Subject: Tender for teaching robots

Dear design office,

Our regional education authority is tendering for an app-controlled gripper robot car for technology lessons. We will take 500 a year. Pupils build it, drive it from a phone over Bluetooth and take it apart again, so it must go together with hand tools, without glue or soldering. Any broken piece must be replaceable on its own.

The robot should pick up things weighing up to 60 g from the floor. They are up to 40 mm across and at least 25 mm tall. It should set them on a platform 60 mm high. Some are small open cups, so the tilt must not change on the way up. It should reach at least 0.5 m/s on level, dry classroom floors and turn on the spot between desks. One charge must last 25 minutes of normal lesson use. Our charging stations take single 3.7 V lithium cells.

Each finished robot is stored in a compartment 180 mm long, 145 mm wide and 140 mm high, standing on its wheels. The youngest pupils carry several at a time, so please keep it to 260 g.

A teacher must be able to stop every motor at once by hand, without the phone.

The schools already own construction parts that are joined by 3 mm bolts at 5 mm spacing. These must bolt directly to the robot's frame, so that classes can extend it.

We know that you are a small maker of construction kits. You have told us that a mould pays only for a piece that repeats within a kit, and that you have no staff for skilled fitting by hand. Please plan for both.

Kind regards,
Purchasing, technology education

# The design

**What 60 g at arm's length does**

The hard part of this brief is a 60 g load on a 260 g robot. The load has to be reached on the floor ahead of the wheels, so it levers the robot over its front axle. It also loads the lift most when the lift lies forward. I settle the lift first, then the frame that carries it.

A single arm swung by a servo is the simplest lift. From a pivot inside the frame to a load on the floor it needs about 164 mm of reach. The load and a 26 g gripper then ask 0.060 × 9.81 × 0.164 + 0.026 × 9.81 × 0.146 = 0.13 N m, more than the 0.12 N m a 13 g servo gives steadily. It would also tip the cups. A parallelogram keeps the gripper's tilt, and the servo feels only the link's length, wherever the load sits on the arm. With 80 mm links it carries the load, 33 g of arm and gripper, and half the links: 0.097 × 9.81 × 0.08 = 0.08 N m. The servo stalls at 0.35 N m.

The links pivot 35 mm apart and must not collide when they lie forward. I slope the arm 11.5° nose down, and the line of the pivots with it. At full travel, 83.7° forward of upright, the links' centrelines are then 35 × sin 17.8° = 10.7 mm apart, which leaves 0.7 mm between 10 mm links, and the jaw tips are 8 mm above the floor. With a level arm the links would meet while the tips were still 44 mm up. Upright, the tips stand at 79 mm, so a load rises 71 mm.

**One beam, eight times**

A printed one-piece chassis would need no mould, but one broken corner scraps it, and the links would still be extra pieces. I draw one 90 mm beam instead and use it as two rails, two cross beams, the board's carrier, crank, follower and arm. That makes 4,000 a year, enough for a mould in ABS. It is a 10 × 10 mm I section with 2 mm walls. Its web has 3.2 mm holes every 5 mm for the schools' parts. Slots in the flanges pass a strip 5.9 × 2 mm, and that one section serves for the nuts and the brackets. An M3 × 6 bolt clamps bracket, web and nut, 2 mm each. Small ribs hold the nuts until the bolts are in.

The brackets are laser-cut: aluminium for the flat and right-angled ones, steel for the twisted one with its tighter bend. Pieces that occur once (servo bracket, gripper housing, jaws, skid) are printed in PETG, and so are the two motor brackets.

**Two driven wheels, at the front**

A steered axle can't turn on the spot, so the robot skids. Four motors would be natural for that. Two more would raise the electrical peak from 2.6 to 3.6 A at 6 V. A low cell at 3.15 V would then have to give about 7.8 A at 88% efficiency, and this size of cell gives 7.5 A. Two motors it is, on the front axle, because a load ahead of the robot presses that axle down and lifts the other.

The tyres are 43 mm across. At 400 rpm they run π × 0.043 × 400/60 = 0.9 m/s unloaded; a gearmotor of half that speed would miss 0.5 m/s. If the two front tyres carry all 299 g at a friction of 1, each slips at 1.47 N × 0.0215 m = 0.032 N m. The motor gives about 0.045 N m at its 0.5 A limit. The gearbox's plain bushes carry the wheel.

To turn, the front tyres drag the idlers sideways. With the links upright I estimate 1.48 N on the front axle and 0.85 N on the rear. At equal friction the drive gives 1.48 × 55.5 = 82 N mm against 0.85 × 70 = 60 N mm. With the links fully back and the jaws empty it is about 72 against 73 N mm, so the front tyres may spin.

Both hubs come from one nylon mould with changeable inserts for the boss: a D bore for the motors, seats for two bushes for the idlers. The tyres are moulded in natural rubber and stretched on.

**Jaws from one servo**

A servo for each jaw would put another 13 g where weight hurts most. One servo turns the left jaw, and gear teeth at the roots turn the right one. The teeth are module 1.5, 15 to the circle. At stall on a gripped load half the torque crosses them: 175 N mm / 11.25 mm = 15.6 N, or about 10 MPa at the root of a 3.6 mm wide tooth. If the right jaw alone is blocked, it is twice that. The jaws open to 50 mm between the tips. At the steady 0.12 N m each tip presses with 120/(2 × 43) = 1.4 N, so 60 g needs a friction of 0.21. The teeth on the gripping faces run upright, so they keep a load from slipping out forward, but not down. Bare PETG on a smooth cup may give no more than that friction; rubber facings, which aren't in the model yet, have to be worked out.

**Supply, stop and leads**

At a mean 0.6 A, a 250 mAh cell lasts 0.25/0.6 = 0.42 h. At their limits two motors and two servos take 2 × 0.5 + 2 × 0.8 = 2.6 A from a 2.8 A step-up converter, and about 5.6 A from a low cell. That calls for a 30 C cell and a 9 A plug; a common 2 A plug would not do. This plug is also the stop: pulled out, it cuts every drive.

The cell lies in a pocket above the lift servo, under a roof that keeps the board's pins off the pouch. The board is screwed down along one edge only, so a ridge on that roof bears it when a plug is pushed in. Each motor's leads are tied to its can, and the right motor's also at the front cross beam. The gripper's lead hangs in a free loop, so that the arm can move.

**Putting it together**

Nuts, brackets, motors and idler axles go on the loose rails. The cross beams go under the right rail, the left rail closes the frame, and a straight driver reaches the corner bolts from above. The skid is bolted under the front cross beam. The lift is built on its bracket, the cell before the links, and drops in as a unit. Board beam, wheels, gripper and board follow, with the battery plug last. Motor leads arrive soldered. The screws in the servos' ears, the jaw's horn and the second jaw's pivot form their threads in printed plastic, which will wear if pupils undo them every term. Since pupils do take the robot apart, machine screws in steel nuts must replace them; room for the nuts has to be worked out. Half an M3 nut needs 2.75 mm, but the lift servo's ear screws stand 2.65 mm from its window, and one of the gripper's stands 2.9 mm from the second jaw's pivot. Until then those units should stay together. To change the cell, the board is unscrewed and lifted, the crank comes off the servo and the cell's tape is untied.

**Check against the brief**

The model that follows still lacks the steel nuts, the jaws' facings, a larger cell, a cure for the change of tilt, and the software, and they hold up its release.

- 60 g from the floor: balance met by calculation, on the skid; the jaws' hold on smooth loads isn't shown until they have their facings. With the links forward the robot's own weight holds about 3,200 g mm about the front axle and the load stands 128 mm ahead, so about 25 g lifts the rear wheels. On its wheels alone the robot carries 60 g only to about 20° forward of upright. One cure is 35 × 128/70 = 64 g of ballast over the rear axle, which makes about 300 g and breaks the mass limit. I keep the mass; both figures are to be tested. Instead the frame has a light skid 1 mm off the floor, 30 mm ahead of the front axle; (60 × 140 − 3,200)/299 = 17 mm would just balance a 40 mm load, which sits up to 12 mm further out. With that load low the skid takes 17/30, or 0.6, of the weight off the driven tyres, whose grip is to be tested.
- Up to 40 mm across, 25 mm tall: met, with 50 mm between the tips, which pass 8 mm above the floor. Pin play counts about tenfold there: six loose fits at the hinges, with 0.1 mm to one side each, can lower the tips by 6 mm, which leaves about 2 for the lift servo's backlash; that is to be tested.
- 60 mm platform: met by calculation, with 71 mm of rise. To set a load down at 60 mm the links stand about 31° forward of upright, where the wheels alone hold about 50 g, 90 mm ahead of the front axle. The skid bears the rest: 60 g brings the centre of mass only (60 − 50) × 90/299 = 3 mm ahead of that axle. Leaning onto the skid lowers the load by 90/30 = 3 mm, which the rise covers.
- Constant tilt: missed by calculation, and to be tested. The parallelogram keeps it, but the same play lets the arm nod by up to 0.6/10.7, or 3°, at the floor and by 1° upright. With 60 g held low the robot also leans forward onto the skid, by 1/30 or 1.9° for the 1 mm gap under it, and rights itself on the way up. Together the tilt can change by (3 − 1) + 1.9, or about 4°. Closer-fitting hinge pins and a smaller gap under the skid have to be worked out, and the buyer asked what tilt the cups bear.
- 0.5 m/s: met, 0.9 m/s unloaded and about 0.7 at the torque that slips the tyres. With 60 g and the links upright the centre of mass is about 10 mm behind the front axle and 50 mm up, so braking tips it onto the skid at 9.81 × 10/50 = 2 m/s². A 40 mm load sits up to 12 mm further out, which leaves about 1.5. The controller must ramp at 1, so that wide loads too can travel with the links upright.
- Turning on the spot: met by calculation with the links upright; missed by calculation with them back and the jaws empty, and to be tested there, also with a light cup, which adds little grip. The controller must therefore bring empty links upright before such a turn.
- 25 minutes: 25 by calculation, with no reserve; to be tested. An aged cell will fall short, so a larger one, with a pocket to suit, must be found before release.
- Single 3.7 V cell: met for the cell itself. It charges in the robot through its own plug; whether the charging stations' leads fit that plug is to be asked of the buyer and tested. If they don't, an adapter lead is needed.
- Phone over Bluetooth: to be tested; the board carries a radio controller, but its software and the app aren't in the model yet and have to be worked out first.
- Compartment: met, 163 × 129 × 126 mm with the links upright. Unpowered, only the lift servo's gearing keeps them there.
- 260 g: to be weighed; an estimated 239 g leaves 21 g for the steel nuts, the jaws' facings and the larger cell.
- Stop by hand: met, by one plug. The arm is then held only by its servo's gearing and may sink.
- 3 mm bolts at 5 mm: met on every beam.
- Hand tools, single replacement: missed until the printed pieces have their nuts; otherwise met, if a motor with its leads and the board with its sockets each count as one piece; cable ties are cut and renewed. The cell's strap lies on the pouch, where a cutter could start a fire, so it opens by hand: a tied woven tape, 0.5 mm thick, as only 1.2 mm is free between cell and roof. How often the screws in printed plastic can be undone is to be tested.
- 500 a year, moulds only for repeating pieces: met. Beam, hubs and tyre have moulds; each repeats within the kit. The bent brackets are drilled in jigs, so none needs skilled fitting.

design.py (build123d, millimetres) builds the pieces and their assembly, and ends with product, the parts list, where each made piece names the folder of its shop programs. Its other words: bodies: what moves as one, the first standing still; joins: how the copies of a body hold; joints: a tree, each at 0 in the pose drawn; loops: pins that close a linkage; couples: gears, screws, belts and cables; rolls: how it runs on the floor; cables: drawn only; order: each copy with the way it comes from, and how far; show: about six seconds of the product at work; along: threaded on before the wire is fixed; yearly: how many are made in a year; spec: the ratings, loads, sizes and flows of such a product; drives: what moves each axis; tools: tool points with their payload. Part 1 of 2:

FILE: design.py
"""Totem Bot: a four-wheeled beam-kit robot with a parallelogram lift and a geared two-jaw gripper."""

import math

from build123d import *


# ---- Beam system: a 10 x 10 I section, M3 throughout
BEAM_L, BEAM_W, WALL = 90, 10, 2
SLOT_PITCH, HOLE_PITCH = 10, 5
SLOT_L, SLOT_W = 6.2, 2.2
PINCH, PINCH_W, PINCH_LEAD = 0.1, 0.8, 0.8  # a rib at each end of a slot holds a nut until its bolt is in: interference, width and lead-in
M3, M3_PITCH, M3_HOLE, M3_CORE = 3, 0.5, 3.2, 2.5
DRAFT = 0.6  # on moulded faces, degrees
STRIP_W, STRIP_T, STRIP_R = 5.9, 2, 1  # nuts and brackets that pass the slots
STRIP_END = 3  # from a bracket's hole to its end
NUT_L = 10
TAB_PITCH = 10  # between the holes of a flat bracket
ANGLE_LEG, ANGLE_R = 9, 2  # 90 degree bracket: from each hole to the back of the other leg; inside radius
TWIST_STEP, TWIST_R = 10, 1  # twisted bracket: its two holes lie one slot apart; inside radius
TWIST_RELIEF, TWIST_PAST = 2, 0.5  # notch beside its bend
SQUARE_NUT, LOCK_NUT_H = 5.5, 4
SPACER_D, SPACER_S, SPACER_M, SPACER_L = 5, 4, 5, 8
STANDOFF_H, STANDOFF_AF, STANDOFF_STUD = 8, 5, 6
STANDOFF_SEAT = 2  # a spacer under each standoff, which squeezes the web against the nut below it
PLAY, PRINT_PLAY = 0.2, 0.3  # end float of a pivot; against a printed face

# ---- Wheels
TYRE_D, TYRE_W, TYRE_SHOULDER = 43, 18, 2.5
TYRE_MOUTH_D, TYRE_MOUTH = 30.4, 1.5  # the wider opening in each side wall, and its depth
GROOVES, GROOVE_W, GROOVE_DEPTH, GROOVE_RUNOUT = 18, 2.6, 1.5, 2.8
GROOVE_SWING, GROOVE_WAVE, GROOVE_DRAFT = 2, 20, 10  # the grooves snake across the tread
TREAD_RIB_W, TREAD_RIB_SUNK = 0.9, 0.4
RIM_D, RIM_BORE, RIM_FROM, RIM_TO = 28.4, 23.2, 0.5, 17
BEAD_H, BEAD_W, BEAD_Z = 0.5, 0.8, TYRE_W / 2  # keeps the tyre on the rim
CARCASS_T, SIDE_WALL, MIDDLE_RIB = 3, 3.6, 2.8  # the tyre is hollow on both sides of a rib
TYRE_STRETCH = 0.6  # on the diameter
FINGERS, FINGER_GAP, FINGER_L = 13, 2.7, 7
DISC_Z, DISC_T = 1.5, 2
BOSS_D, DRIVE_BOSS_TO, IDLER_BOSS_L = 8.4, 10.8, 11.2
SHAFT_STOP_T, SHAFT_STOP_HOLE = 1.2, 1.8  # a floor in the D bore, on which the shaft's end stops
BUSH_PRESS, LAND = 0.1, 2.8  # of the bushes, which the axle's nuts also trap; the length that one pin forms without draft
SHAFT_PLAY, RIB_R, RIB_CRUSH, RIB_ANGLES = 0.04, 0.35, 0.1, (90, 210, 330)  # the D bore grips the shaft by three crush ribs

# ---- Chassis: x runs rearward from the rails' front ends
AXLE_Z = TYRE_D / 2
RAIL_Y = (BEAM_L - BEAM_W) / 2
RAIL_Z = AXLE_Z + TAB_PITCH
CROSS_Z, DECK_Z = RAIL_Z - BEAM_W, RAIL_Z + BEAM_W  # cross beams under the rails, board beam on the left one
MOTOR_TABS_X, IDLER_X, CROSS_X, TWIST_X, STANDOFF_X = (5, 25), 85, (35, 75), (15, 65), (25, 85)
MOTOR_X, MOTOR_TAB_SPAN = sum(MOTOR_TABS_X) / 2, MOTOR_TABS_X[1] - MOTOR_TABS_X[0]
TAB_FACE = WALL / 2 + STRIP_T  # from a beam's middle to the back of a bracket or nut in its slot
ANGLE_Y = RAIL_Y - WALL / 2 - ANGLE_LEG
MOTOR_Y = RAIL_Y + TAB_FACE
TYRE_GAP = 1.5  # to the rails and the cross beams' ends
WHEEL_Y = BEAM_L / 2 + TYRE_GAP
IDLER_BOSS_FROM = MOTOR_Y + STRIP_T + PLAY / 2 - WHEEL_Y  # it reaches in to the axle's square nut
SKID_AHEAD, SKID_GAP, SKID_R, SKID_W, SKID_H = 30, 1, 3, 6, 8  # the skid's foot: ahead of the front axle, off the floor, its radius; the skid's width, and its height under the cross beam
LEFT, RIGHT = SIDES = (-1, 1)

# ---- N20 gearmotor (12 x 10 face, two M1.6 at 9, 3 mm D shaft) and its bracket
N20_W, N20_H, N20_GEARS, N20_CAN, N20_CAP = 12, 10, 9, 13.5, 1.5
N20_SHAFT, N20_FLAT, N20_SHAFT_L, N20_BOSS, N20_BOSS_H = 3, 2.5, 10, 4, 0.7
N20_SCREW, N20_SCREW_SPAN, N20_TERMINAL_X = 1.6, 9, 4
N20_PLATES = ((0, 1.5), (-4.6, 0.7), (-8.2, 0.8))  # upper face and thickness
N20_BACK = N20_GEARS + N20_CAN + N20_CAP
SHAFT_END = MOTOR_Y + N20_SHAFT_L - WHEEL_Y  # in the drive hub
MOUNT_L, MOUNT_W, MOUNT_T, MOUNT_FLOOR = 26, 9.8, 2.6, 1.6
MOUNT_RECESS, MOUNT_HEAD_RECESS = 4.8, 6.6

# ---- Micro servo: origin on the output's axis, at the back of the ears
SERVO_L, SERVO_W, SERVO_AXIS, SERVO_UP, SERVO_DOWN = 22.8, 12.4, 6.1, 7, 16
SERVO_MID = SERVO_AXIS - SERVO_L / 2
EARS_L, EAR_T, EAR_RECESS, EAR_SPAN, EAR_HOLE = 33, 2, 0.6, 28.6, 3.1
EAR_X = (SERVO_MID - EAR_SPAN / 2, SERVO_MID + EAR_SPAN / 2)
COLLAR_D, COLLAR_TOP, COLLAR_DEPTH = 11.6, 11.3, 4
SPLINE_D, SPLINE_TOP, SPLINE_TEETH, SPLINE_SCREW, SPLINE_THREAD = 4.8, 14.5, 21, 2.5, 6
SERVO_SEAMS, SERVO_SCREW_IN, SERVO_SCREW_SUNK = (-11.5, -1), 1.6, 1
SERVO_NOTCH = (1.6, 4, 2)  # where the lead leaves the bottom cover; a tongue of the middle part fills the rest
SEAM_W, SEAM_DEPTH = 0.2, 0.15
SERVO_ROOM = 0.25  # round the case in a printed window
HORN_HUB_D, HORN_FROM, HORN_TOP = 7.2, 11.8, 15.7

# ---- Lift: a parallelogram, its front link on the servo
CRANK_X, CRANK_Z, LINK_Y = 51, 33, 7
LINK, HINGE_SPAN = BEAM_L - 2 * HOLE_PITCH, 35
ARM_SLOPE, LINK_ANGLE = 11.5, 92.7
HINGE_BOLT = 22
LIFT_RANGE = [-25, 81]  # forward, the jaws just clear the floor and the links are 0.7 mm apart; both ends are the controller's
ARM_Y = LINK_Y - WALL - SPACER_L - PLAY
LIFT_HORN_REACH, LIFT_HORN_T, LIFT_HORN_TIP = 20, 2, 6.4
LIFT_SERVO_Y = LINK_Y - WALL / 2 - SPACER_S - HORN_TOP
CRADLE_Y, CRADLE_H, CRADLE_END = -20, 17, 5  # servo bracket: its bolts' place, its height, and its length beyond them
CRADLE_W, CRADLE_Z = 2 * (LIFT_SERVO_Y - CRADLE_Y), CROSS_Z + BEAM_W / 2
CRADLE_FOOT_W, CRADLE_FOOT_H = 5.6, 1.5  # feet in the cross beams' channels
PIVOT_BOSS_D = 9
PIVOT_BOSS_Y = LINK_Y - WALL / 2 - SPACER_L - PRINT_PLAY
LEAD_IN = 0.4


def polar(radius, degrees, about=(0, 0)):
    return about[0] + radius * math.cos(math.radians(degrees)), about[1] + radius * math.sin(math.radians(degrees))


CRANK_PIVOT = (CRANK_X, CRANK_Z)
FOLLOWER_PIVOT = polar(HINGE_SPAN, ARM_SLOPE, CRANK_PIVOT)
FRONT_HINGE, REAR_HINGE = (polar(LINK, LINK_ANGLE, pivot) for pivot in (CRANK_PIVOT, FOLLOWER_PIVOT))

# ---- Gripper: origin at the arm's front end, x along the arm
HOUSING_X, HOUSING_D, HOUSING_W, HOUSING_H, HOUSING_EDGE = -14.2, 16.4, 32.6, 10, 0.5
NECK_W, FORK_L, FORK_H, FORK_GAP = 9.6, 10, 5.6, 2.1
LEDGE_T, LEDGE_Y, LEDGE_R = 2.2, 23.5, 2
STUB_D, STUB_RISE, STUB_PILOT, STUB_PILOT_DEPTH = 6.4, 4, 2.5, 10  # the idler jaw's pivot
EAR_PILOT, EAR_PILOT_DEPTH, TIP_SCREW, TIP_PILOT = 1.9, 6, 1.7, 1.5
MODULE, TEETH, BACKLASH = 1.5, 15, 0.25  # gear sectors at the jaws' roots
PITCH_R = MODULE * TEETH / 2
ROOT_R, TIP_R = PITCH_R - 1.25 * MODULE, PITCH_R + MODULE
JAW_T, JAW_PLATE, JAW_OPEN = 7, 3.6, 35  # 50 between the tips when open
JAW_GAP = 0.1  # between the tips when shut
JAW_SQUEEZE = 2  # degrees past shut, which take up the backlash and the pivot's play so that the tips pinch
JAW_OUTLINE = ((0, ROOT_R), (15, ROOT_R), (36.3, -0.5), (41.6, -8), (43, -10.5), (43, JAW_GAP / 2 - PITCH_R), (40.3, JAW_GAP / 2 - PITCH_R))
JAW_THROAT = ((13.6, -3.8), (5.7, -7.2))
BITE_CENTRE, BITE_R, BITE_DEPTH = (14, -49.2), 45, 2.3  # the gripping teeth stand on an arc
BITE_TEETH, BITE_FIRST, BITE_PITCH = 6, 88, 5.5
RIDGE_TOP_R, RIDGE_FOOT_R, RIDGE_FROM, RIDGE_END = 48, 51.2, 13.6, 57
JAW_HORN_REACH, JAW_HORN_ANGLE, JAW_HORN_T, JAW_HORN_TIP = 15, 21, 1.5, 4.8
JAW_BORE = STUB_D + PRINT_PLAY
DRIVEN_JAW_Y = SERVO_MID
IDLER_JAW_Y = DRIVEN_JAW_Y + 2 * PITCH_R
GRIP_SERVO_Z = HOUSING_H / 2 + EAR_T
JAW_BOTTOM = GRIP_SERVO_Z - HORN_TOP - JAW_PLATE
STUB_END, WASHER_D, WASHER_T = JAW_BOTTOM - PRINT_PLAY, 9, 0.8

# ---- Control board: origin under its middle
BOARD_L, BOARD_W, BOARD_T = 67, 27, 1.6
BOARD_HOLES = (STANDOFF_X[1] - STANDOFF_X[0], 20)
BOARD_AT = (sum(STANDOFF_X) / 2, BOARD_HOLES[1] / 2 - RAIL_Y, DECK_Z + WALL / 2 + STANDOFF_SEAT + STANDOFF_H)
PH_PITCH, PH_DRILL, PH_PIN = 2, 0.8, 0.5  # JST PH, two poles
PH_BODY, PH_CAVITY, PH_FLOOR, PH_PLUG_H = (5.9, 4.5, 6), (4.7, 3.3), 1.2, 6.8
BT_DRILL, BT_PIN, BT_PLUG_H, BT_KEY = 1.2, 1, 8.6, 0.8  # the cell's plug has the same pitch and shell, and solid round pins
SL_PITCH, SL_DRILL, SL_PIN = 2.54, 1, 0.64  # servo plug, three poles at 0.1 inch
SL_BODY, SL_BACK, SL_PLUG, SL_PLUG_IN = (10.2, 13, 4.4), 1.8, (7.8, 14, 2.6), 10.5
PIN_TAIL, PLUG_GRIP = 3, 0.04  # pins are clipped after soldering
BATTERY_SOCKET = (-27.5, 3.2, 90)  # x, y, angle
MOTOR_SOCKETS = [(2.5 + 6.5 * k, 10.6, 0) for k in range(4)]
SERVO_SOCKETS = [(-18.5 + 10.5 * k, 4.4, 0) for k in range(2)]

# ---- Cell and ties
CELL_L, CELL_W, CELL_T, CELL_BOARD = 31.5, 20, 6, 4.5  # a high-rate 250 mAh pouch
TRAY_L, TRAY_W, TRAY_T = 32.2, 20.4, 2.2  # a shelf on the servo bracket bears the whole cell
TRAY_WALL, TRAY_SILL = 0.9, 3.4  # a wall between the cell and the bolt head at each end; the leads pass over the front one
TRAY_X, TRAY_UNDER = sum(CROSS_X) / 2, CRANK_Z + SERVO_W / 2 + SERVO_ROOM
CELL_X, CELL_Y, CELL_Z = TRAY_X - CELL_L / 2, LIFT_SERVO_Y - CRADLE_W + TRAY_W / 2, TRAY_UNDER + TRAY_T  # its lead end
ROOF_W, ROOF_T, ROOF_GAP = 10, 1.2, 1.2  # a roof keeps the board's pins off the pouch; the gap takes the strap and the cell's swelling
PROP_Y, PROP_W = -22.5, 1.6  # a ridge on the roof, between the two rows of pins, bears the board when a plug is pushed in
TIE_W, TIE_T, TIE_HEAD = 2.5, 1, (5, 4.7, 3.6)
CELL_TIE_X, TIE_GROOVE = 53.5, (3.5, 1.2)  # the cell's strap passes under the shelf
STRAP_W, STRAP_T, STRAP_KNOT = 3, 0.5, (3, 4, 4)  # a woven tape; its bow is drawn as a plain knot
MOTOR_TIE_Y, MOTOR_TIE_DROP = 22, 7
LEAD_TIE = (4, 3.6)  # inside its loop
WIRE, CELL_WIRE = 1.1, 1.3  # AWG 26 and AWG 22

UP, DOWN = (Align.CENTER, Align.CENTER, Align.MIN), (Align.CENTER, Align.CENTER, Align.MAX)
TAPER = math.tan(math.radians(DRAFT))


# ======== Made pieces ========

def slot_room():
    """A slot through both flanges, with a rib at each end that runs out at the mouths."""
    half, crest = BEAM_W / 2, (STRIP_W - PINCH) / 2
    with BuildPart() as slot:
        Box(SLOT_L, SLOT_W, BEAM_W)
        with BuildSketch(Plane.XZ):
            Polygon((SLOT_L / 2, -half), (SLOT_L / 2, half), (crest, half - PINCH_LEAD), (crest, PINCH_LEAD - half), align=None)
            mirror(about=Plane.YZ)
        extrude(amount=PINCH_W / 2, both=True, mode=Mode.SUBTRACT)
    return slot.part


def make_beam():
    """Along x, the web in the xz plane. Each half of the mould forms one channel; side cores form the slots."""
    half, inner, slot = BEAM_W / 2, BEAM_W / 2 - WALL, slot_room()
    with BuildPart() as beam:
        with BuildSketch(Plane.XY):
            end = BEAM_L / 2 - half * TAPER
            Polygon((-BEAM_L / 2, 0), (-end, -half), (end, -half), (BEAM_L / 2, 0), (end, half), (-end, half), align=None)
        extrude(amount=half, both=True)
        with BuildSketch(Plane.YZ):
            mouth = inner + (half - WALL / 2) * TAPER
            Polygon((WALL / 2, -inner), (half, -mouth), (half, mouth), (WALL / 2, inner), align=None)
            mirror(about=Plane.YZ)
        extrude(amount=BEAM_L, both=True, mode=Mode.SUBTRACT)
        with GridLocations(SLOT_PITCH, WALL + SLOT_W, BEAM_L // SLOT_PITCH, 2):
            add(slot, mode=Mode.SUBTRACT)
        with BuildSketch(Plane.XZ):
            with GridLocations(HOLE_PITCH, 0, BEAM_L // HOLE_PITCH + 1, 1):  # a half hole at each end
                Circle(M3_HOLE / 2)
        extrude(amount=WALL, both=True, mode=Mode.SUBTRACT)
    return beam.part


def make_slot_nut():
    with BuildPart() as nut:
        with BuildSketch():
            RectangleRounded(STRIP_W, NUT_L, STRIP_R)
        extrude(amount=STRIP_T)
        Hole(M3 / 2)
    return nut.part


def make_flat_bracket():
    with BuildPart() as bracket:
        with BuildSketch():
            RectangleRounded(STRIP_W, TAB_PITCH + 2 * STRIP_END, STRIP_R)
        extrude(amount=STRIP_T)
        with GridLocations(0, TAB_PITCH, 1, 2):
            Hole(M3_HOLE / 2)
    return bracket.part


def angle_section(plane, flat, rise, radius):
    """A bent strip seen from its edge: the outer corner at the origin, one leg toward -x, the other up."""
    with BuildSketch(plane) as section:
        Polygon((0, 0), (0, rise), (-STRIP_T, rise), (-STRIP_T, STRIP_T), (-flat, STRIP_T), (-flat, 0), align=None)
        fillet(section.vertices().sort_by_distance((0, 0, 0))[0], radius + STRIP_T)
        fillet(section.vertices().sort_by_distance((-STRIP_T, STRIP_T, 0))[0], radius)
    return section.sketch


def make_angle_bracket():
    leg = ANGLE_LEG + STRIP_END
    section = angle_section(Plane.XZ, leg, leg, ANGLE_R)
    with BuildPart() as bracket:
        extrude(section, amount=STRIP_W / 2, both=True)
        fillet(bracket.edges().filter_by(Axis.Z).group_by(Axis.X)[0] + bracket.edges().filter_by(Axis.X).group_by(Axis.Z)[-1], STRIP_R)
        with Locations((-ANGLE_LEG, 0, 0), Location((0, 0, ANGLE_LEG), (0, 90, 0))):
            Cylinder(M3_HOLE / 2, 2 * STRIP_T, mode=Mode.SUBTRACT)
    return bracket.part


def make_twisted_bracket():
    """An L with one leg folded up: it joins two beams that lie on each other with their webs at right angles."""
    across, bend = TAB_FACE + STRIP_W / 2, TWIST_R + STRIP_T
    hole_z = DECK_Z - WALL / 2 - RAIL_Z
    section = angle_section(Plane.XZ, across, hole_z + STRIP_END, TWIST_R)
    with BuildPart() as bracket:
        extrude(section, amount=STRIP_W / 2, both=True)
        fillet(bracket.edges().filter_by(Axis.X).group_by(Axis.Z)[-1], STRIP_R)
        with BuildSketch() as foot:
            far, notch = TWIST_STEP + STRIP_END, STRIP_W / 2 + TWIST_RELIEF
            Polygon((-across, STRIP_W / 2), (-bend - TWIST_PAST, STRIP_W / 2), (-bend - TWIST_PAST, notch), (STRIP_W - across, notch), (STRIP_W - across, far), (-across, far), align=None)
            fillet(foot.vertices().group_by(Axis.Y)[-1] + foot.vertices().group_by(Axis.Y)[-2], STRIP_R)
        extrude(amount=STRIP_T)
        with Locations((-TAB_FACE, TWIST_STEP, 0), Location((0, 0, hole_z), (0, 90, 0))):
            Cylinder(M3_HOLE / 2, 2 * STRIP_T, mode=Mode.SUBTRACT)
    return bracket.part


def make_motor_bracket():
    with BuildPart() as bracket:
        Box(MOUNT_L, MOUNT_W, MOUNT_T, align=UP)
        with BuildSketch(Plane.XY.offset(MOUNT_FLOOR)):  # recess for the screw heads
            Rectangle(MOUNT_L, MOUNT_RECESS)
            with GridLocations(MOTOR_TAB_SPAN, 0, 2, 1):
                Circle(MOUNT_HEAD_RECESS / 2)
        extrude(amount=MOUNT_T, mode=Mode.SUBTRACT)
        Hole((N20_BOSS + PRINT_PLAY) / 2)
        with GridLocations(N20_SCREW_SPAN, 0, 2, 1):
            Hole(N20_SCREW / 2 + 0.2)
        with GridLocations(MOTOR_TAB_SPAN, 0, 2, 1):
            Hole(M3_HOLE / 2)
    return bracket.part


def rim_line(shrink=0.0):
    """The rim's outer face with its bead, as (radius, z) from the inner side outward; it tapers both ways from the bead."""
    r = (RIM_D - shrink) / 2
    return [(r - (BEAD_Z - RIM_FROM) * TAPER, RIM_FROM), (r, BEAD_Z - BEAD_W / 2 - BEAD_H), (r + BEAD_H, BEAD_Z - BEAD_W / 2),
            (r + BEAD_H, BEAD_Z + BEAD_W / 2), (r, BEAD_Z + BEAD_W / 2 + BEAD_H), (r - (RIM_TO - BEAD_Z) * TAPER, RIM_TO)]


def hub_blank(foot, top):
    """Rim with its ring of fingers, disc, and boss from foot to top; z = 0 is the tyre's inner face."""
    floor, bore, boss = DISC_Z + DISC_T, RIM_BORE / 2, BOSS_D / 2
    with BuildPart() as hub:
        with BuildSketch(Plane.XZ) as section:
            Polygon(*rim_line(), (bore + (RIM_TO - floor) * TAPER, RIM_TO), (bore, floor), (boss, floor), (boss - (top - floor) * TAPER, top), (0, top),
                    (0, foot), (boss - LEAD_IN, foot), (boss, DISC_Z), (bore, DISC_Z), (bore + LEAD_IN, RIM_FROM), align=None)
            chamfer(section.vertices().group_by(Axis.Y)[-1], LEAD_IN)
            fillet(section.vertices().filter_by_position(Axis.Y, floor - 0.1, floor + 0.1), DISC_T / 2)
        revolve(axis=Axis.Z)
        with BuildSketch(Plane.XY.offset(RIM_TO - FINGER_L)):
            with PolarLocations((RIM_D + RIM_BORE) / 4, FINGERS):
                Rectangle(RIM_D - RIM_BORE, FINGER_GAP)
        extrude(amount=FINGER_L, taper=-2 * DRAFT, mode=Mode.SUBTRACT)
    return hub.part


def make_drive_hub():
    """Pressed on until the shaft's end meets the bore's floor; the boss then stands 1.1 off the motor's screw heads."""
    blank, flat = hub_blank(RIM_FROM, DRIVE_BOSS_TO), N20_FLAT - N20_SHAFT / 2
    with BuildPart() as hub:
        add(blank)
        with BuildSketch(Plane.XY.offset(SHAFT_END)) as bore:  # D bore for the N20 shaft
            Circle((N20_SHAFT + SHAFT_PLAY) / 2)
            with Locations((0, flat + SHAFT_PLAY / 2)):
                Rectangle(N20_SHAFT, N20_SHAFT, align=(Align.CENTER, Align.MIN), mode=Mode.SUBTRACT)
        extrude(bore.sketch, amount=-SHAFT_END, mode=Mode.SUBTRACT)
        extrude(Pos(Z=SHAFT_STOP_T) * bore.sketch, amount=DRIVE_BOSS_TO - SHAFT_END, taper=-2 * DRAFT, mode=Mode.SUBTRACT)  # the boss is cored out beyond the floor
        with Locations((0, 0, SHAFT_END)):
            Cylinder(SHAFT_STOP_HOLE / 2, SHAFT_STOP_T, align=UP, mode=Mode.SUBTRACT)
        with BuildSketch(Plane.XY.offset(RIM_FROM)) as ribs:
            with Locations(*[polar(face - RIB_CRUSH + RIB_R, angle) for face, angle in zip((flat, N20_SHAFT / 2, N20_SHAFT / 2), RIB_ANGLES)]):
                Circle(RIB_R)
        extrude(ribs.sketch, amount=SHAFT_END - RIM_FROM)
        with Locations((0, 0, RIM_FROM)):
            Cone(N20_SHAFT / 2 + LEAD_IN, flat - 2 * RIB_CRUSH, 2 * LEAD_IN, align=UP, mode=Mode.SUBTRACT)
    return hub.part


def make_idler_hub():
    blank, end = hub_blank(IDLER_BOSS_FROM, IDLER_BOSS_FROM + IDLER_BOSS_L), IDLER_BOSS_L / 2
    with BuildPart() as hub:
        add(blank)
        with BuildSketch(Plane.XZ.shift_origin((0, 0, IDLER_BOSS_FROM + end))):  # a seat for a nylon bush at each end
            seat, clear, floor = (SPACER_D - BUSH_PRESS) / 2, M3_HOLE / 2 + PLAY, end - SPACER_M
            Polygon((0, 0), (clear, 0), (clear + PLAY, floor), (seat, floor), (seat, floor + LAND), ((SPACER_D + LEAD_IN) / 2, end), (0, end), align=None)
            mirror(about=Plane.XZ)
        revolve(axis=Axis.Z, mode=Mode.SUBTRACT)
    return hub.part


def tread_groove():
    """One groove of the tread, on the +x side; a thin rib crosses it on the tyre's middle line."""
    r, middle = TYRE_D / 2, TYRE_W / 2
    stations = [TYRE_W * k / 8 for k in range(-1, 10)]
    with BuildPart() as groove:
        for rise in (1, -GROOVE_RUNOUT - 1):
            half = GROOVE_W / 2 + (rise + GROOVE_DEPTH / 2) * math.tan(math.radians(GROOVE_DRAFT))
            flanks = [[(GROOVE_SWING * math.sin(2 * math.pi * (z - middle) / GROOVE_WAVE) + side * half, z) for z in stations] for side in SIDES]
            with BuildSketch(Plane.YZ.offset(r + rise)):
                with BuildLine():
                    for flank in flanks:
                        Spline(flank)
                    for end in (0, -1):
                        Line(flanks[0][end], flanks[1][end])
                make_face()
        loft(ruled=True)
        with BuildSketch(Plane.XZ):  # the carcass under the grooves
            with BuildLine():
                ends = (r - GROOVE_RUNOUT, -1), (r - GROOVE_RUNOUT, TYRE_W + 1)
                ThreePointArc(ends[0], (r - GROOVE_DEPTH, middle), ends[1])
                Polyline(ends[1], (0, stations[-1] + 1), (0, stations[0] - 1), ends[0])
            make_face()
            with Locations((0, middle)):
                Rectangle(r - TREAD_RIB_SUNK, TREAD_RIB_W, align=(Align.MIN, Align.CENTER))
        revolve(axis=Axis.Z, mode=Mode.SUBTRACT)
    return groove.part


def make_tyre():
    groove, seat, mouth = tread_groove(), rim_line(TYRE_STRETCH), TYRE_MOUTH_D / 2
    with BuildPart() as tyre:
        with BuildSketch(Plane.XZ) as section:
            low, high = seat[0][0] + TYRE_MOUTH * TAPER, seat[-1][0]
            Polygon((mouth, 0), (TYRE_D / 2, 0), (TYRE_D / 2, TYRE_W), (mouth, TYRE_W), (mouth, TYRE_W - TYRE_MOUTH), (high, TYRE_W - TYRE_MOUTH - 1),
                    *seat[-2:0:-1], (low, TYRE_MOUTH + 1), (mouth, TYRE_MOUTH), align=None)
            fillet(section.vertices().group_by(Axis.X)[-1], TYRE_SHOULDER)
            hollow = BEAD_Z - MIDDLE_RIB / 2 - SIDE_WALL
            with Locations(*[(TYRE_D / 2 - CARCASS_T, BEAD_Z + side * (MIDDLE_RIB + hollow) / 2) for side in SIDES]):
                RectangleRounded(TYRE_D / 2, hollow, 0.45 * hollow, align=(Align.MAX, Align.CENTER), mode=Mode.SUBTRACT)
        revolve(axis=Axis.Z)
        with PolarLocations(0, GROOVES, start_angle=180 / GROOVES):
            add(groove, mode=Mode.SUBTRACT)
    return tyre.part


def make_servo_bracket():
    """A bridge from cross beam to cross beam. x and y are the robot's x and z about the crank's pivot; z runs from the ears' seat away from the links."""
    front, rear = CROSS_X[0] - CRADLE_END - CRANK_X, CROSS_X[1] + CRADLE_END - CRANK_X
    low = CRADLE_Z - CRANK_Z
    pivot, reach = polar(HINGE_SPAN, ARM_SLOPE), PIVOT_BOSS_Y - LIFT_SERVO_Y
    with BuildPart() as bracket:
        with BuildSketch():
            Polygon((front, low), (rear, low), polar(PIVOT_BOSS_D / 2, -35, pivot), (pivot[0], low + CRADLE_H), (front, low + CRADLE_H), align=None)
            with Locations(pivot):
                Circle(PIVOT_BOSS_D / 2)
            with Locations(*[(x - CRANK_X, low) for x in CROSS_X]):
                Trapezoid(CRADLE_FOOT_W, CRADLE_FOOT_H, 80, align=(Align.CENTER, Align.MIN), rotation=180)
            with Locations((-SERVO_MID, SERVO_W / 2 + SERVO_ROOM)):  # the servo's bay, open below
                Rectangle(SERVO_L + 2 * SERVO_ROOM, CRADLE_H, align=(Align.CENTER, Align.MAX), mode=Mode.SUBTRACT)
        extrude(amount=CRADLE_W)
        with Locations((TRAY_X - CRANK_X, TRAY_UNDER - CRANK_Z, CRADLE_W)):
            Box(TRAY_L + 2 * TRAY_WALL, TRAY_T + CELL_T, TRAY_W, align=(Align.CENTER, Align.MIN, Align.MAX))
        with Locations((TRAY_X - CRANK_X, CELL_Z + TRAY_SILL - CRANK_Z, CRADLE_W)):
            Box(TRAY_L, CELL_T, TRAY_W, align=(Align.MAX, Align.MIN, Align.MAX), mode=Mode.SUBTRACT)
        with BuildSketch(Plane((TRAY_X - CRANK_X, -CRANK_Z, LIFT_SERVO_Y), (0, 0, -1), (1, 0, 0))):  # roof and ridge, in the robot's y and z; the ridge's ramp prints without support
            back, roof, top = LIFT_SERVO_Y - CRADLE_W, CELL_Z + CELL_T + ROOF_GAP + ROOF_T, BOARD_AT[2] - PRINT_PLAY
            Polygon((back, CELL_Z), (back + ROOF_W, CELL_Z), (back + ROOF_W, roof), (PROP_Y + PROP_W, roof), (PROP_Y + PROP_W, top), (PROP_Y, top),
                    (PROP_Y - top + roof, roof), (back, roof), align=None)
        extrude(amount=TRAY_L / 2 + TRAY_WALL, both=True)
        with Locations((TRAY_X - CRANK_X, CELL_Z - CRANK_Z, CRADLE_W)):  # the cell's pocket, open to both sides
            Box(TRAY_L, CELL_T + ROOF_GAP, TRAY_W, align=(Align.CENTER, Align.MIN, Align.MAX), mode=Mode.SUBTRACT)
        with Locations((CELL_TIE_X - CRANK_X, TRAY_UNDER - CRANK_Z, CRADLE_W)):
            Box(*TIE_GROOVE, TRAY_W, align=(Align.CENTER, Align.MIN, Align.MAX), mode=Mode.SUBTRACT)
        with Locations(pivot):
            Cylinder(PIVOT_BOSS_D / 2, reach, align=DOWN)
        chamfer(bracket.faces().sort_by(Axis.Z)[0].edges(), LEAD_IN)
        with Locations((*pivot, CRADLE_W)):
            CounterSinkHole(M3_HOLE / 2, M3_HOLE / 2 + LEAD_IN, counter_sink_angle=90)
        with Locations(*[(-x, 0) for x in EAR_X]):
            Hole(M3_CORE / 2)
        with Locations(*[Location((x - CRANK_X, low + CRADLE_H, CRADLE_W / 2), (-90, 0, 0)) for x in CROSS_X]):
            CounterSinkHole(M3_HOLE / 2 + 0.1, M3_HOLE / 2 + LEAD_IN, counter_sink_angle=90)
    return bracket.part


def make_skid():
    """Bears the robot when a low load tips it forward; x and y are the robot's x and z."""
    seat, foot = CROSS_Z - BEAM_W / 2, MOTOR_X - SKID_AHEAD
    front, rear = CROSS_X[0] - BEAM_W / 2, CROSS_X[0] + BEAM_W / 2
    with BuildPart() as skid:
        with BuildSketch():
            Polygon((rear, seat - SKID_H), (rear, seat), (front, seat), (foot, SKID_GAP + 2 * SKID_R), (foot, SKID_GAP), (front, seat - SKID_H), align=None)
            with Locations((foot, SKID_GAP + SKID_R)):
                Circle(SKID_R)
            with Locations((CROSS_X[0], seat)):  # a foot in the cross beam's channel keeps it straight
                Trapezoid(CRADLE_FOOT_W, CRADLE_FOOT_H, 80, align=(Align.CENTER, Align.MIN))
        extrude(amount=SKID_W / 2, both=True)
        with Locations(Location((CROSS_X[0], seat, 0), (90, 0, 0))):
            Hole(M3_HOLE / 2 + 0.1)
    return skid.part


def make_gripper_housing():
    """A frame for the servo, a ledge with the idler jaw's pivot, and a fork that straddles the arm's web."""
    low = -HOUSING_H / 2
    with BuildPart() as housing:
        with Locations((HOUSING_X, 0)):
            Box(HOUSING_D, HOUSING_W, HOUSING_H)
        chamfer(housing.edges().filter_by(Axis.Z), HOUSING_EDGE)
        with BuildSketch(Plane.XY.offset(low)) as ledge:
            with Locations((HOUSING_X, 0)):
                Rectangle(HOUSING_D, LEDGE_Y, align=(Align.CENTER, Align.MIN))
            fillet(ledge.vertices().group_by(Axis.Y)[-1], LEDGE_R)
        extrude(amount=LEDGE_T)
        with Locations((HOUSING_X, IDLER_JAW_Y, STUB_END)):
            Cylinder(STUB_D / 2, low + STUB_RISE - STUB_END, align=UP)
        chamfer(housing.edges().group_by(Axis.Z)[0], PRINT_PLAY)
        Box(-HOUSING_X, NECK_W, HOUSING_H, align=(Align.MAX, Align.CENTER, Align.CENTER))
        with BuildSketch() as fork:  # the thin prong carries the nut, the thick one the bolt's head
            for inner, outer in ((-FORK_GAP / 2, -TAB_FACE), (FORK_GAP / 2, NECK_W / 2)):
                with Locations((FORK_L / 2, (inner + outer) / 2)):
                    Rectangle(FORK_L, abs(outer - inner))
            chamfer(fork.vertices().group_by(Axis.X)[-1], LEAD_IN)
        extrude(amount=FORK_H / 2, both=True)
        with Locations((HOUSING_X, 0)):
            Box(SERVO_W + 2 * SERVO_ROOM, SERVO_L + 2 * SERVO_ROOM, HOUSING_H, mode=Mode.SUBTRACT)
        with Locations(*[(HOUSING_X, side * EAR_SPAN / 2, -low) for side in SIDES]):
            Hole(EAR_PILOT / 2, EAR_PILOT_DEPTH)
        with Locations((HOUSING_X, IDLER_JAW_Y, STUB_END)):
            Hole(STUB_PILOT / 2, STUB_PILOT_DEPTH)
        with Locations(Location((HOLE_PITCH, 0, 0), (90, 0, 0))):
            Hole(M3_HOLE / 2)
    return housing.part


def gear_tooth():
    """One involute tooth about +x."""
    base = PITCH_R * math.cos(math.radians(20))
    involute = lambda r: math.sqrt((r / base) ** 2 - 1) - math.acos(base / r)
    half = lambda r: math.degrees((math.pi * MODULE - BACKLASH) / (4 * PITCH_R) + involute(PITCH_R) - involute(r))
    radii = [base + (TIP_R - base) * (k / 5) ** 1.5 for k in range(6)]
    with BuildSketch() as tooth:
        with BuildLine():
            for side in SIDES:
                Spline([polar(r, side * half(r)) for r in radii])
            ThreePointArc(polar(TIP_R, -half(TIP_R)), (TIP_R, 0), polar(TIP_R, half(TIP_R)))
            Polyline(*[polar(r, side * half(base)) for r, side in ((base, -1), (ROOT_R - 1, -1), (ROOT_R - 1, 1), (base, 1))])
        make_face()
    return tooth.sketch


def jaw_blank(lead, count, gear_t):
    """A jaw on its flat side: the pivot at the origin, the tip toward +x, the other jaw at -y. Its gear teeth begin lead pitches from the line of centres."""
    tooth, pitch = gear_tooth(), 360 / TEETH
    bite = [polar(BITE_R + BITE_DEPTH * (k % 2), BITE_FIRST - BITE_PITCH * k / 2, BITE_CENTRE) for k in range(2 * BITE_TEETH - 1)]
    with BuildPart() as jaw:
        with BuildSketch() as outline:
            Polygon((0, 0), *JAW_THROAT[::-1], *bite, *JAW_OUTLINE[::-1], align=None)
        extrude(amount=JAW_T)
        with BuildSketch(Plane((*BITE_CENTRE, 0), (*polar(1, RIDGE_END), 0), (*polar(1, RIDGE_END - 90), 0))):  # the plate is thinner behind the toothed ridge
            Polygon((RIDGE_FOOT_R, JAW_PLATE), (2 * BITE_R, JAW_PLATE), (2 * BITE_R, JAW_T), (RIDGE_TOP_R, JAW_T), align=None)
        revolve(axis=Axis((*BITE_CENTRE, 0), (0, 0, 1)), revolution_arc=90, mode=Mode.SUBTRACT)
        with BuildSketch(Plane.XZ):  # and slopes down to it at the ridge's root
            Polygon((-TIP_R, JAW_PLATE), (RIDGE_FROM, JAW_PLATE), (bite[0][0] + 1, JAW_T), (-TIP_R, JAW_T), align=None)
        extrude(amount=TIP_R, both=True, mode=Mode.SUBTRACT)
        with BuildSketch():
            Circle(ROOT_R)
            with PolarLocations(0, count, -90 + lead * pitch, -count * pitch):
                add(tooth)
        extrude(amount=gear_t)
    return jaw.part


def make_driven_jaw():
    blank = jaw_blank(0.75, 4, JAW_PLATE)
    with BuildPart() as jaw:
        add(blank)
        Hole(SPLINE_SCREW / 2 + 0.15)
        with Locations(polar(JAW_HORN_REACH, JAW_HORN_ANGLE)):
            Hole(TIP_PILOT / 2)
    return jaw.part


def make_idler_jaw():
    blank = jaw_blank(0.25, 3, JAW_T)
    with BuildPart() as jaw:
        add(blank)
        with Locations(Location((0, 0, JAW_T)), Location((0, 0, 0), (180, 0, 0))):
            CounterSinkHole(JAW_BORE / 2, JAW_BORE / 2 + 0.3, counter_sink_angle=90)
    return jaw.part


def socket_pins(socket, pitch, count):
    """Where a socket's pins meet the board."""
    x, y, angle = socket
    return [polar((k - (count - 1) / 2) * pitch, angle, (x, y)) for k in range(count)]


def make_control_board():
    with BuildPart() as board:
        Box(BOARD_L, BOARD_W, BOARD_T, align=UP)
        with GridLocations(*BOARD_HOLES, 2, 2):
            Hole(M3_HOLE / 2)
        with Locations(*socket_pins(BATTERY_SOCKET, PH_PITCH, 2)):
            Hole(BT_DRILL / 2)
        with Locations(*[pin for socket in MOTOR_SOCKETS for pin in socket_pins(socket, PH_PITCH, 2)]):
            Hole(PH_DRILL / 2)
        with Locations(*[pin for socket in SERVO_SOCKETS for pin in socket_pins(socket, SL_PITCH, 3)]):
            Hole(SL_DRILL / 2)
    return board.part


# ======== Bought pieces ========

def make_bolt(length, d=M3, head_d=5.7, head_h=1.65, key=2):
    """ISO 7380 button head."""
    with BuildPart() as bolt:
        with BuildSketch(Plane.XZ):
            with BuildLine():
                rim, crown = (head_d / 2, 0.15 * head_h), (0.2 * head_d, head_h)
                Polyline(crown, (0, head_h), (0, -length), (0.38 * d, -length), (d / 2, 0.12 * d - length), (d / 2, 0), (head_d / 2, 0), rim)
                RadiusArc(rim, crown, -0.55 * head_d)
            make_face()
        revolve(axis=Axis.Z)
        with BuildSketch(Plane.XY.offset(head_h)):
            RegularPolygon(key / 2, 6, major_radius=False)
        extrude(amount=-0.65 * head_h, mode=Mode.SUBTRACT)
    return bolt.part


def make_pan_screw(d, length, head_d, head_h, point=0.0):
    """Pan head with a cross recess; a tapping screw has a point."""
    with BuildPart() as screw:
        with BuildSketch(Plane.XZ) as section:
            tip = ((0.1 * d, -length), (d / 2, point - length)) if point else ((0.38 * d, -length), (d / 2, 0.12 * d - length))
            Polygon((0, -length), *tip, (d / 2, 0), (head_d / 2, 0), (head_d / 2, head_h), (0, head_h), align=None)
            fillet(section.vertices().group_by(Axis.Y)[-1].sort_by(Axis.X)[-1], 0.55 * head_h)
        revolve(axis=Axis.Z)
        with Locations((0, 0, head_h)):
            for turn in (0, 90):
                Box(0.55 * head_d, 0.13 * head_d, 0.6 * head_h, rotation=(0, 0, turn), align=DOWN, mode=Mode.SUBTRACT)
    return screw.part


def make_lock_nut():
    with BuildPart() as nut:
        with BuildSketch():
            RegularPolygon(SQUARE_NUT / 2, 6, major_radius=False)
        extrude(amount=0.6 * LOCK_NUT_H)
        Cylinder(2.6, LOCK_NUT_H, align=UP)
        fillet(nut.edges().group_by(Axis.Z)[-1], 0.5)
        Hole(M3 / 2)
    return nut.part


def make_square_nut():
    with BuildPart() as nut:
        Box(SQUARE_NUT, SQUARE_NUT, STRIP_T, align=UP)
        Hole(M3 / 2)
    return nut.part


def make_spacer(length, d=SPACER_D):
    with BuildPart() as spacer:
        Cylinder(d / 2, length, align=UP)
        Hole(M3_HOLE / 2)
    return spacer.part


def make_standoff():
    with BuildPart() as standoff:
        with BuildSketch():
            RegularPolygon(STANDOFF_AF / 2, 6, major_radius=False)
        extrude(amount=STANDOFF_H)
        Cylinder(M3 / 2, STANDOFF_STUD, align=DOWN)
        with Locations((0, 0, STANDOFF_H)):
            Hole(M3 / 2, STANDOFF_STUD)
    return standoff.part


def can_section():
    with BuildSketch() as section:
        Circle(N20_W / 2)
        Rectangle(N20_W, N20_H, mode=Mode.INTERSECT)
    return section.sketch


def make_gearbox():
    """Three brass plates on two posts; the seating face is z = 0."""
    with BuildPart() as box:
        for top, thick in N20_PLATES:
            with BuildSketch(Plane.XY.offset(top)):
                RectangleRounded(N20_W, N20_H, 0.6)
            extrude(amount=-thick)
        with Locations(*[(side * (N20_W / 2 - 1.4), -side * (N20_H / 2 - 1.4)) for side in SIDES]):
            Cylinder(1.1, N20_GEARS, align=DOWN)
        Cylinder(N20_BOSS / 2, N20_BOSS_H, align=UP)
        Hole(N20_SHAFT / 2 + 0.03, N20_PLATES[0][1])
        with GridLocations(N20_SCREW_SPAN, 0, 2, 1):
            Hole(N20_SCREW / 2, N20_PLATES[0][1])
    return box.part


def toothed_disc(radius, teeth):
    with BuildSketch() as disc:
        Polygon(*[polar(radius - 0.4 * (k % 2), 180 * k / teeth) for k in range(2 * teeth)], align=None)
    return disc.sketch


def make_motor_gear():
    """A wheel and pinion on their pin, between the lower plates."""
    wheel, pinion, room = toothed_disc(2.7, 24), toothed_disc(1.3, 10), N20_PLATES[1][0] - N20_PLATES[1][1] - N20_PLATES[2][0]
    with BuildPart() as gear:
        Cylinder(0.5, room, align=UP)
        extrude(Pos(Z=0.3) * wheel, amount=0.7)
        extrude(Pos(Z=1) * pinion, amount=room - 1.3)
    return gear.part


def make_motor_shaft():
    wheel, low = toothed_disc(3.4, 30), N20_PLATES[1][0] + 0.2
    with BuildPart() as shaft:
        with Locations((0, 0, low)):
            Cylinder(N20_SHAFT / 2, N20_SHAFT_L - low, align=UP)
        chamfer(shaft.edges().group_by(Axis.Z)[-1], 0.2)
        with Locations((0, N20_FLAT - N20_SHAFT / 2, N20_BOSS_H + 0.3)):
            Box(N20_SHAFT, N20_SHAFT, N20_SHAFT_L, align=(Align.CENTER, Align.MIN, Align.MIN), mode=Mode.SUBTRACT)
        extrude(Pos(Z=low) * wheel, amount=-N20_PLATES[0][1] - 0.1 - low)
    return shaft.part


def make_motor_can():
    section = can_section()
    with BuildPart() as can:
        extrude(Pos(Z=-N20_GEARS) * section, amount=-N20_CAN)
        with Locations(*[(x, side * N20_H / 2, -N20_GEARS - N20_CAN / 2) for x in (-1.8, 1.8) for side in SIDES]):  # staked grooves that hold the magnets
            Box(0.5, 0.4, 7, mode=Mode.SUBTRACT)
    return can.part


def make_motor_cap():
    section = can_section()
    with BuildPart() as cap:
        extrude(Pos(Z=-N20_BACK) * section, amount=N20_CAP)
        with Locations((0, 0, -N20_BACK)):
            Cylinder(2.5, 1, align=DOWN)
            with GridLocations(2 * N20_TERMINAL_X, 0, 2, 1):
                Box(0.4, 1.6, 1.5, align=DOWN)
    return cap.part


def servo_screw_places():
    return [(SERVO_MID + a * (SERVO_L / 2 - SERVO_SCREW_IN), b * (SERVO_W / 2 - SERVO_SCREW_IN)) for a in SIDES for b in SIDES]


def make_servo_case():
    with BuildPart() as case:
        with Locations((SERVO_MID, 0, -SERVO_DOWN)):
            Box(SERVO_L, SERVO_W, SERVO_UP + SERVO_DOWN, align=UP)
        fillet(case.edges().filter_by(Axis.Z), 0.8)
        chamfer(case.faces().sort_by(Axis.Z)[0].edges(), 0.3)
        for z in SERVO_SEAMS:  # between bottom cover, middle and gear cover
            with BuildSketch(Plane.XY.offset(z)):
                with Locations((SERVO_MID, 0)):
                    Rectangle(SERVO_L + 1, SERVO_W + 1)
                    RectangleRounded(SERVO_L - 2 * SEAM_DEPTH, SERVO_W - 2 * SEAM_DEPTH, 0.7, mode=Mode.SUBTRACT)
            extrude(amount=SEAM_W, mode=Mode.SUBTRACT)
        with Locations(*[(SERVO_AXIS, side * (SERVO_NOTCH[1] - SEAM_W) / 2, -SERVO_DOWN) for side in SIDES]):  # and beside the tongue
            Box(2 * SEAM_DEPTH, SEAM_W, SERVO_SEAMS[0] + SERVO_DOWN, align=UP, mode=Mode.SUBTRACT)
        with BuildSketch():
            with Locations((SERVO_MID, 0)):
                RectangleRounded(EARS_L, SERVO_W, 1)
        extrude(amount=EAR_T)
        with BuildSketch():  # the back of each ear is hollowed inside a rim
            with Locations((SERVO_MID, 0)):
                Rectangle(EARS_L - 1.4, SERVO_W - 1.6)
                with GridLocations(EAR_SPAN, 0, 2, 1):
                    Circle(2.3)
                Rectangle(SERVO_L, SERVO_W, mode=Mode.SUBTRACT)
        extrude(amount=EAR_RECESS, mode=Mode.SUBTRACT)
        with Locations((0, 0, SERVO_UP)):
            Cylinder(COLLAR_D / 2, COLLAR_TOP - SERVO_UP, align=UP)
        with Locations((-6.6, 0, SERVO_UP)):  # cover of the last gear but one
            Cylinder(2.8, COLLAR_TOP - SERVO_UP, align=UP)
        with Locations((0, 0, COLLAR_TOP)):
            Hole(SPLINE_D / 2 + 0.05, COLLAR_DEPTH)
        with Locations(*[(x, 0, EAR_T) for x in EAR_X]):
            Hole(EAR_HOLE / 2, EAR_T)
        with BuildSketch(Plane.XY.offset(-SERVO_DOWN)):  # each corner is cut away for its screw
            with Locations((SERVO_MID, 0)):
                with GridLocations(SERVO_L, SERVO_W, 2, 2):
                    RectangleRounded(4 * SERVO_SCREW_IN, 4 * SERVO_SCREW_IN, SERVO_SCREW_IN)
        extrude(amount=SERVO_SCREW_SUNK, mode=Mode.SUBTRACT)
        with Locations((SERVO_AXIS, 0, -SERVO_DOWN)):
            Box(*SERVO_NOTCH, align=(Align.MAX, Align.CENTER, Align.MIN), mode=Mode.SUBTRACT)
        with Locations((SERVO_MID, 0, -SERVO_DOWN)):  # gate mark
            Cylinder(0.8, 0.3, align=UP, mode=Mode.SUBTRACT)
    return case.part


def make_servo_case_screw():
    """The head of one of the four long screws that close the case."""
    with BuildPart() as head:
        Cylinder(1.35, SERVO_SCREW_SUNK, align=DOWN)
        fillet(head.edges().group_by(Axis.Z)[0], 0.4)
        with Locations((0, 0, -SERVO_SCREW_SUNK)):
            for turn in (0, 90):
                Box(1.6, 0.4, 0.5, rotation=(0, 0, turn), align=UP, mode=Mode.SUBTRACT)
    return head.part


def make_servo_output():
    spline, low = toothed_disc(SPLINE_D / 2, SPLINE_TEETH), COLLAR_TOP - COLLAR_DEPTH
    with BuildPart() as output:
        with Locations((0, 0, low)):
            Cylinder(SPLINE_D / 2, HORN_FROM - low, align=UP)
        extrude(Pos(Z=HORN_FROM) * spline, amount=SPLINE_TOP - HORN_FROM)
        with Locations((0, 0, SPLINE_TOP)):
            Hole(SPLINE_SCREW / 2, SPLINE_THREAD)
    return output.part


def make_horn(reach, thick, tip_d, hole_d):
    """A single arm along +x on a splined hub."""
    spline = toothed_disc(SPLINE_D / 2, SPLINE_TEETH)
    with BuildPart() as horn:
        with BuildSketch(Plane.XY.offset(HORN_TOP)):
            Polygon((0, -HORN_HUB_D / 2), (reach, -tip_d / 2), (reach, tip_d / 2), (0, HORN_HUB_D / 2), align=None)
            with Locations((reach, 0)):
                Circle(tip_d / 2)
        extrude(amount=-thick)
        with Locations((0, 0, HORN_FROM)):
            Cylinder(HORN_HUB_D / 2, HORN_TOP - HORN_FROM, align=UP)
        extrude(Pos(Z=HORN_FROM) * spline, amount=SPLINE_TOP - HORN_FROM, mode=Mode.SUBTRACT)
        Hole(SPLINE_SCREW / 2 + 0.1)
        with Locations((reach, 0)):
            Hole(hole_d / 2)
    return horn.part


def socket_shell():
    with BuildPart() as shell:
        Box(*PH_BODY, align=UP)
        with Locations((0, 0, PH_FLOOR)):
            Box(*PH_CAVITY, PH_BODY[2], align=UP, mode=Mode.SUBTRACT)
        with Locations((0, 0, PH_BODY[2])):  # a slit in each end wall
            Box(PH_BODY[0], 0.8, 2.4, align=DOWN, mode=Mode.SUBTRACT)
    return shell.part


def make_battery_socket():
    shell = socket_shell()
    with BuildPart() as socket:
        add(shell)
        with Locations((0, 0, PH_FLOOR)):  # two keyways
            with GridLocations(PH_PITCH, 0, 2, 1):
                Box(BT_KEY + PLAY, PH_BODY[1], PH_BODY[2], align=(Align.CENTER, Align.MIN, Align.MIN), mode=Mode.SUBTRACT)
        with Locations((0, 0, -PIN_TAIL)):
            with GridLocations(PH_PITCH, 0, 2, 1):
                Cylinder(BT_PIN / 2, PIN_TAIL + PH_BODY[2] - 1, align=UP)
    return socket.part


def make_battery_plug():
    with BuildPart() as plug:
        with Locations((0, 0, PH_FLOOR)):
            Box(PH_CAVITY[0] + PLUG_GRIP, PH_CAVITY[1], BT_PLUG_H, align=UP)
            with GridLocations(PH_PITCH, 0, 2, 1):
                Box(BT_KEY, PH_BODY[1] / 2, BT_PLUG_H, align=(Align.CENTER, Align.MIN, Align.MIN))
                Cylinder(BT_PIN / 2, PH_BODY[2] - PH_FLOOR - 0.8, align=UP, mode=Mode.SUBTRACT)
        with Locations((0, 0, PH_FLOOR + BT_PLUG_H)):
            with GridLocations(PH_PITCH, 0, 2, 1):
                Box(1.6, 1.8, 2, align=DOWN, mode=Mode.SUBTRACT)
    return plug.part


def make_ph_socket():
    shell = socket_shell()
    with BuildPart() as socket:
        add(shell)
        with Locations((0, 0, PH_FLOOR)):
            Box(1.4, PH_BODY[1], PH_BODY[2], align=(Align.CENTER, Align.MIN, Align.MIN), mode=Mode.SUBTRACT)  # keyway
        with Locations((0, 0, -PIN_TAIL)):
            with GridLocations(PH_PITCH, 0, 2, 1):
                Box(PH_PIN, PH_PIN, PIN_TAIL + PH_BODY[2] - 1, align=UP)
    return socket.part


def make_ph_plug():
    with BuildPart() as plug:
        with Locations((0, 0, PH_FLOOR)):
            Box(PH_CAVITY[0] + PLUG_GRIP, PH_CAVITY[1], PH_PLUG_H, align=UP)
            Box(1.2, PH_BODY[1] / 2, PH_PLUG_H, align=(Align.CENTER, Align.MIN, Align.MIN))  # key
            with GridLocations(PH_PITCH, 0, 2, 1):
                Box(PH_PIN, PH_PIN, PH_BODY[2] - PH_FLOOR - 0.8, align=UP, mode=Mode.SUBTRACT)
        with Locations((0, 0, PH_FLOOR + PH_PLUG_H)):
            Box(PH_BODY[0], PH_CAVITY[1], 0.8, align=DOWN)  # finger grip
            with GridLocations(PH_PITCH, 0, 2, 1):
                Box(1.4, 1.8, 2, align=DOWN, mode=Mode.SUBTRACT)
    return plug.part


def make_servo_socket():
    """A right-angle shroud that opens toward +y, with a latch hood; the pins enter the board at y = 0."""
    axis, mouth, lying = SL_BODY[2] / 2, SL_BACK + SL_BODY[1], (Align.CENTER, Align.MAX, Align.MIN)
    with BuildPart() as socket:
        with Locations((0, mouth, 0)):
            Box(*SL_BODY, align=lying)
        chamfer(socket.edges().filter_by(Axis.X).group_by(Axis.Y)[0].sort_by(Axis.Z)[-1], 0.6)
        with Locations((0, SL_BACK, 0)):  # ribs between the pins and beside them
            with GridLocations(SL_PITCH, 0, 4, 1):
                Box(1, SL_BACK, axis + 1, align=lying)
        with Locations((0, mouth, SL_BODY[2])):
            Box(7.6, 3.5, 1.6, align=lying)
            Box(5.2, 3.5, 0.8, align=lying, mode=Mode.SUBTRACT)
        with Locations((0, mouth, axis)):
            Box(3.2, SL_PLUG_IN - 1, axis, align=lying, mode=Mode.SUBTRACT)  # keyway
            Box(SL_PLUG[0], SL_PLUG_IN, SL_PLUG[2], align=(Align.CENTER, Align.MAX, Align.CENTER), mode=Mode.SUBTRACT)
        with Locations((0, 0, axis)):
            with GridLocations(SL_PITCH, 0, 3, 1):
                Box(SL_PIN, SL_PIN, axis + PIN_TAIL, align=DOWN)
        with Locations((0, -SL_PIN / 2, axis)):
            with GridLocations(SL_PITCH, 0, 3, 1):
                Box(SL_PIN, mouth - SL_PLUG_IN + 6, SL_PIN, align=(Align.CENTER, Align.MIN, Align.CENTER))
    return socket.part


def make_servo_plug():
    nose, ahead = SL_BACK + SL_BODY[1] - SL_PLUG_IN, (Align.CENTER, Align.MIN, Align.CENTER)
    with BuildPart() as plug:
        with Locations((0, nose, SL_BODY[2] / 2)):
            Box(SL_PLUG[0] + PLUG_GRIP, *SL_PLUG[1:], align=ahead)
            with GridLocations(SL_PITCH, 0, 3, 1):
                Box(SL_PIN, 6, SL_PIN, align=ahead, mode=Mode.SUBTRACT)
        with Locations((0, nose + SL_PLUG[1] - 2, SL_BODY[2] / 2)):
            with GridLocations(SL_PITCH, 0, 3, 1):
                Box(1.8, 2, 1.8, align=ahead, mode=Mode.SUBTRACT)
    return plug.part

def make_cell():
    with BuildPart() as cell:
        with Locations((CELL_BOARD, 0, 0)):
            Box(CELL_L - CELL_BOARD, CELL_W, CELL_T, align=(Align.MIN, Align.CENTER, Align.MIN))
        fillet(cell.edges().filter_by(Axis.X), 0.3 * CELL_T)
    return cell.part


def make_cell_board():
    """The protection board, under tape."""
    with BuildPart() as board:
        with Locations((0, 0, CELL_T / 2)):
            Box(CELL_BOARD, CELL_W - 1.5, 3.6, align=(Align.MIN, Align.CENTER, Align.CENTER))
        fillet(board.faces().sort_by(Axis.X)[0].edges(), 0.5)
    return board.part


def tie_round(inside, head_at, head_angle):
    """A cable tie drawn round the sketch inside, its head standing outward and its tail cut flush."""
    with BuildPart() as tie:
        with BuildSketch():
            add(inside)
            offset(amount=TIE_T)
            add(inside, mode=Mode.SUBTRACT)
        extrude(amount=TIE_W / 2, both=True)
        with Locations(Location((*head_at, 0), (0, 0, head_angle))):
            Box(TIE_HEAD[2], TIE_HEAD[0], TIE_HEAD[1], align=(Align.MIN, Align.CENTER, Align.CENTER))
        with Locations(Location((*polar(TIE_HEAD[2], head_angle, head_at), 0), (0, 0, head_angle))):
            Box(2, TIE_T + 0.6, TIE_W + 0.3, mode=Mode.SUBTRACT)
            Box(1, TIE_T, TIE_W, align=(Align.MAX, Align.CENTER, Align.CENTER))
    return tie.part


def make_motor_tie():
    with BuildSketch() as inside:
        Circle(N20_W / 2)
        with Locations((0, -MOTOR_TIE_DROP / 2)):  # room for the two leads under the can
            Circle(MOTOR_TIE_DROP / 2)
    return tie_round(inside.sketch, (N20_W / 2, 0), 0)


def make_lead_tie():
    with BuildSketch() as inside:
        RectangleRounded(*LEAD_TIE, 0.2)
    return tie_round(inside.sketch, (LEAD_TIE[0] / 2, 0.6), 0)


def make_cell_strap():
    """A tape tied round the cell and its shelf, the knot on the side away from the links; x and y are the robot's y and z."""
    low, top = TRAY_UNDER + TIE_GROOVE[1], CELL_Z + CELL_T
    with BuildPart() as strap:
        with BuildSketch():
            with Locations((CELL_Y, (low + top) / 2)):
                Rectangle(TRAY_W + 2 * STRAP_T, top - low + 2 * STRAP_T)
                Rectangle(TRAY_W, top - low, mode=Mode.SUBTRACT)
        extrude(amount=STRAP_W / 2, both=True)
        with Locations((CELL_Y - TRAY_W / 2, (low + top) / 2, 0)):
            Box(*STRAP_KNOT, align=(Align.MAX, Align.CENTER, Align.CENTER))
    return strap.part


# ======== Places ========

def facing(at, z_dir, x_dir=(1, 0, 0)):
    return Plane(origin=at, x_dir=x_dir, z_dir=z_dir).location


def on_web(beam, along, side, out=WALL / 2):
    """On a beam's web: along from its front or lower end, out from its middle toward side, z pointing away from it."""
    return beam * facing((along - BEAM_L / 2, side * out, 0), (0, side, 0))


def across(point, y, side):
    """On a transverse axis through point (x, z), z pointing to side."""
    return facing((point[0], y, point[1]), (0, side, 0), (side, 0, 0))


def spot(place, *point):
    return tuple((place * Pos(*point)).position)


def way(place, *direction):
    return tuple(Vector(spot(place, *direction)) - place.position)


RAIL = {side: Pos(BEAM_L / 2, side * RAIL_Y, RAIL_Z) for side in SIDES}
CROSS = [facing((x, 0, CROSS_Z), (1, 0, 0), (0, 1, 0)) for x in CROSS_X]
DECK = facing((BEAM_L / 2, -RAIL_Y, DECK_Z), (0, -1, 0))
CRANK, FOLLOWER = (Pos(x, LINK_Y, z) * Rot(Y=-LINK_ANGLE) * Pos(LINK / 2, 0, 0) for x, z in (CRANK_PIVOT, FOLLOWER_PIVOT))
ARM = Pos(REAR_HINGE[0], ARM_Y, REAR_HINGE[1]) * Rot(Y=-ARM_SLOPE) * Pos(-LINK / 2, 0, 0)
HINGES = (HOLE_PITCH + LINK - HINGE_SPAN, HOLE_PITCH + LINK)
HAND = ARM * Pos(-BEAM_L / 2, 0, 0)
MOTOR = {side: across((MOTOR_X, AXLE_Z), side * MOTOR_Y, side) for side in SIDES}
DRIVE_WHEEL, IDLER_WHEEL = ({side: across((x, AXLE_Z), side * WHEEL_Y, side) for side in SIDES} for x in (MOTOR_X, IDLER_X))
LIFT_SERVO = facing((CRANK_X, LIFT_SERVO_Y, CRANK_Z), (0, 1, 0), (-1, 0, 0))
LIFT_HORN = LIFT_SERVO * Rot(Z=180 - LINK_ANGLE)
GRIP_SERVO = HAND * facing((HOUSING_X, DRIVEN_JAW_Y, GRIP_SERVO_Z), (0, 0, -1), (0, -1, 0))
GRIP_HORN = GRIP_SERVO * Rot(Z=90 - JAW_HORN_ANGLE)
DRIVEN_JAW = HAND * facing((HOUSING_X, DRIVEN_JAW_Y, JAW_BOTTOM), (0, 0, 1), (-1, 0, 0))
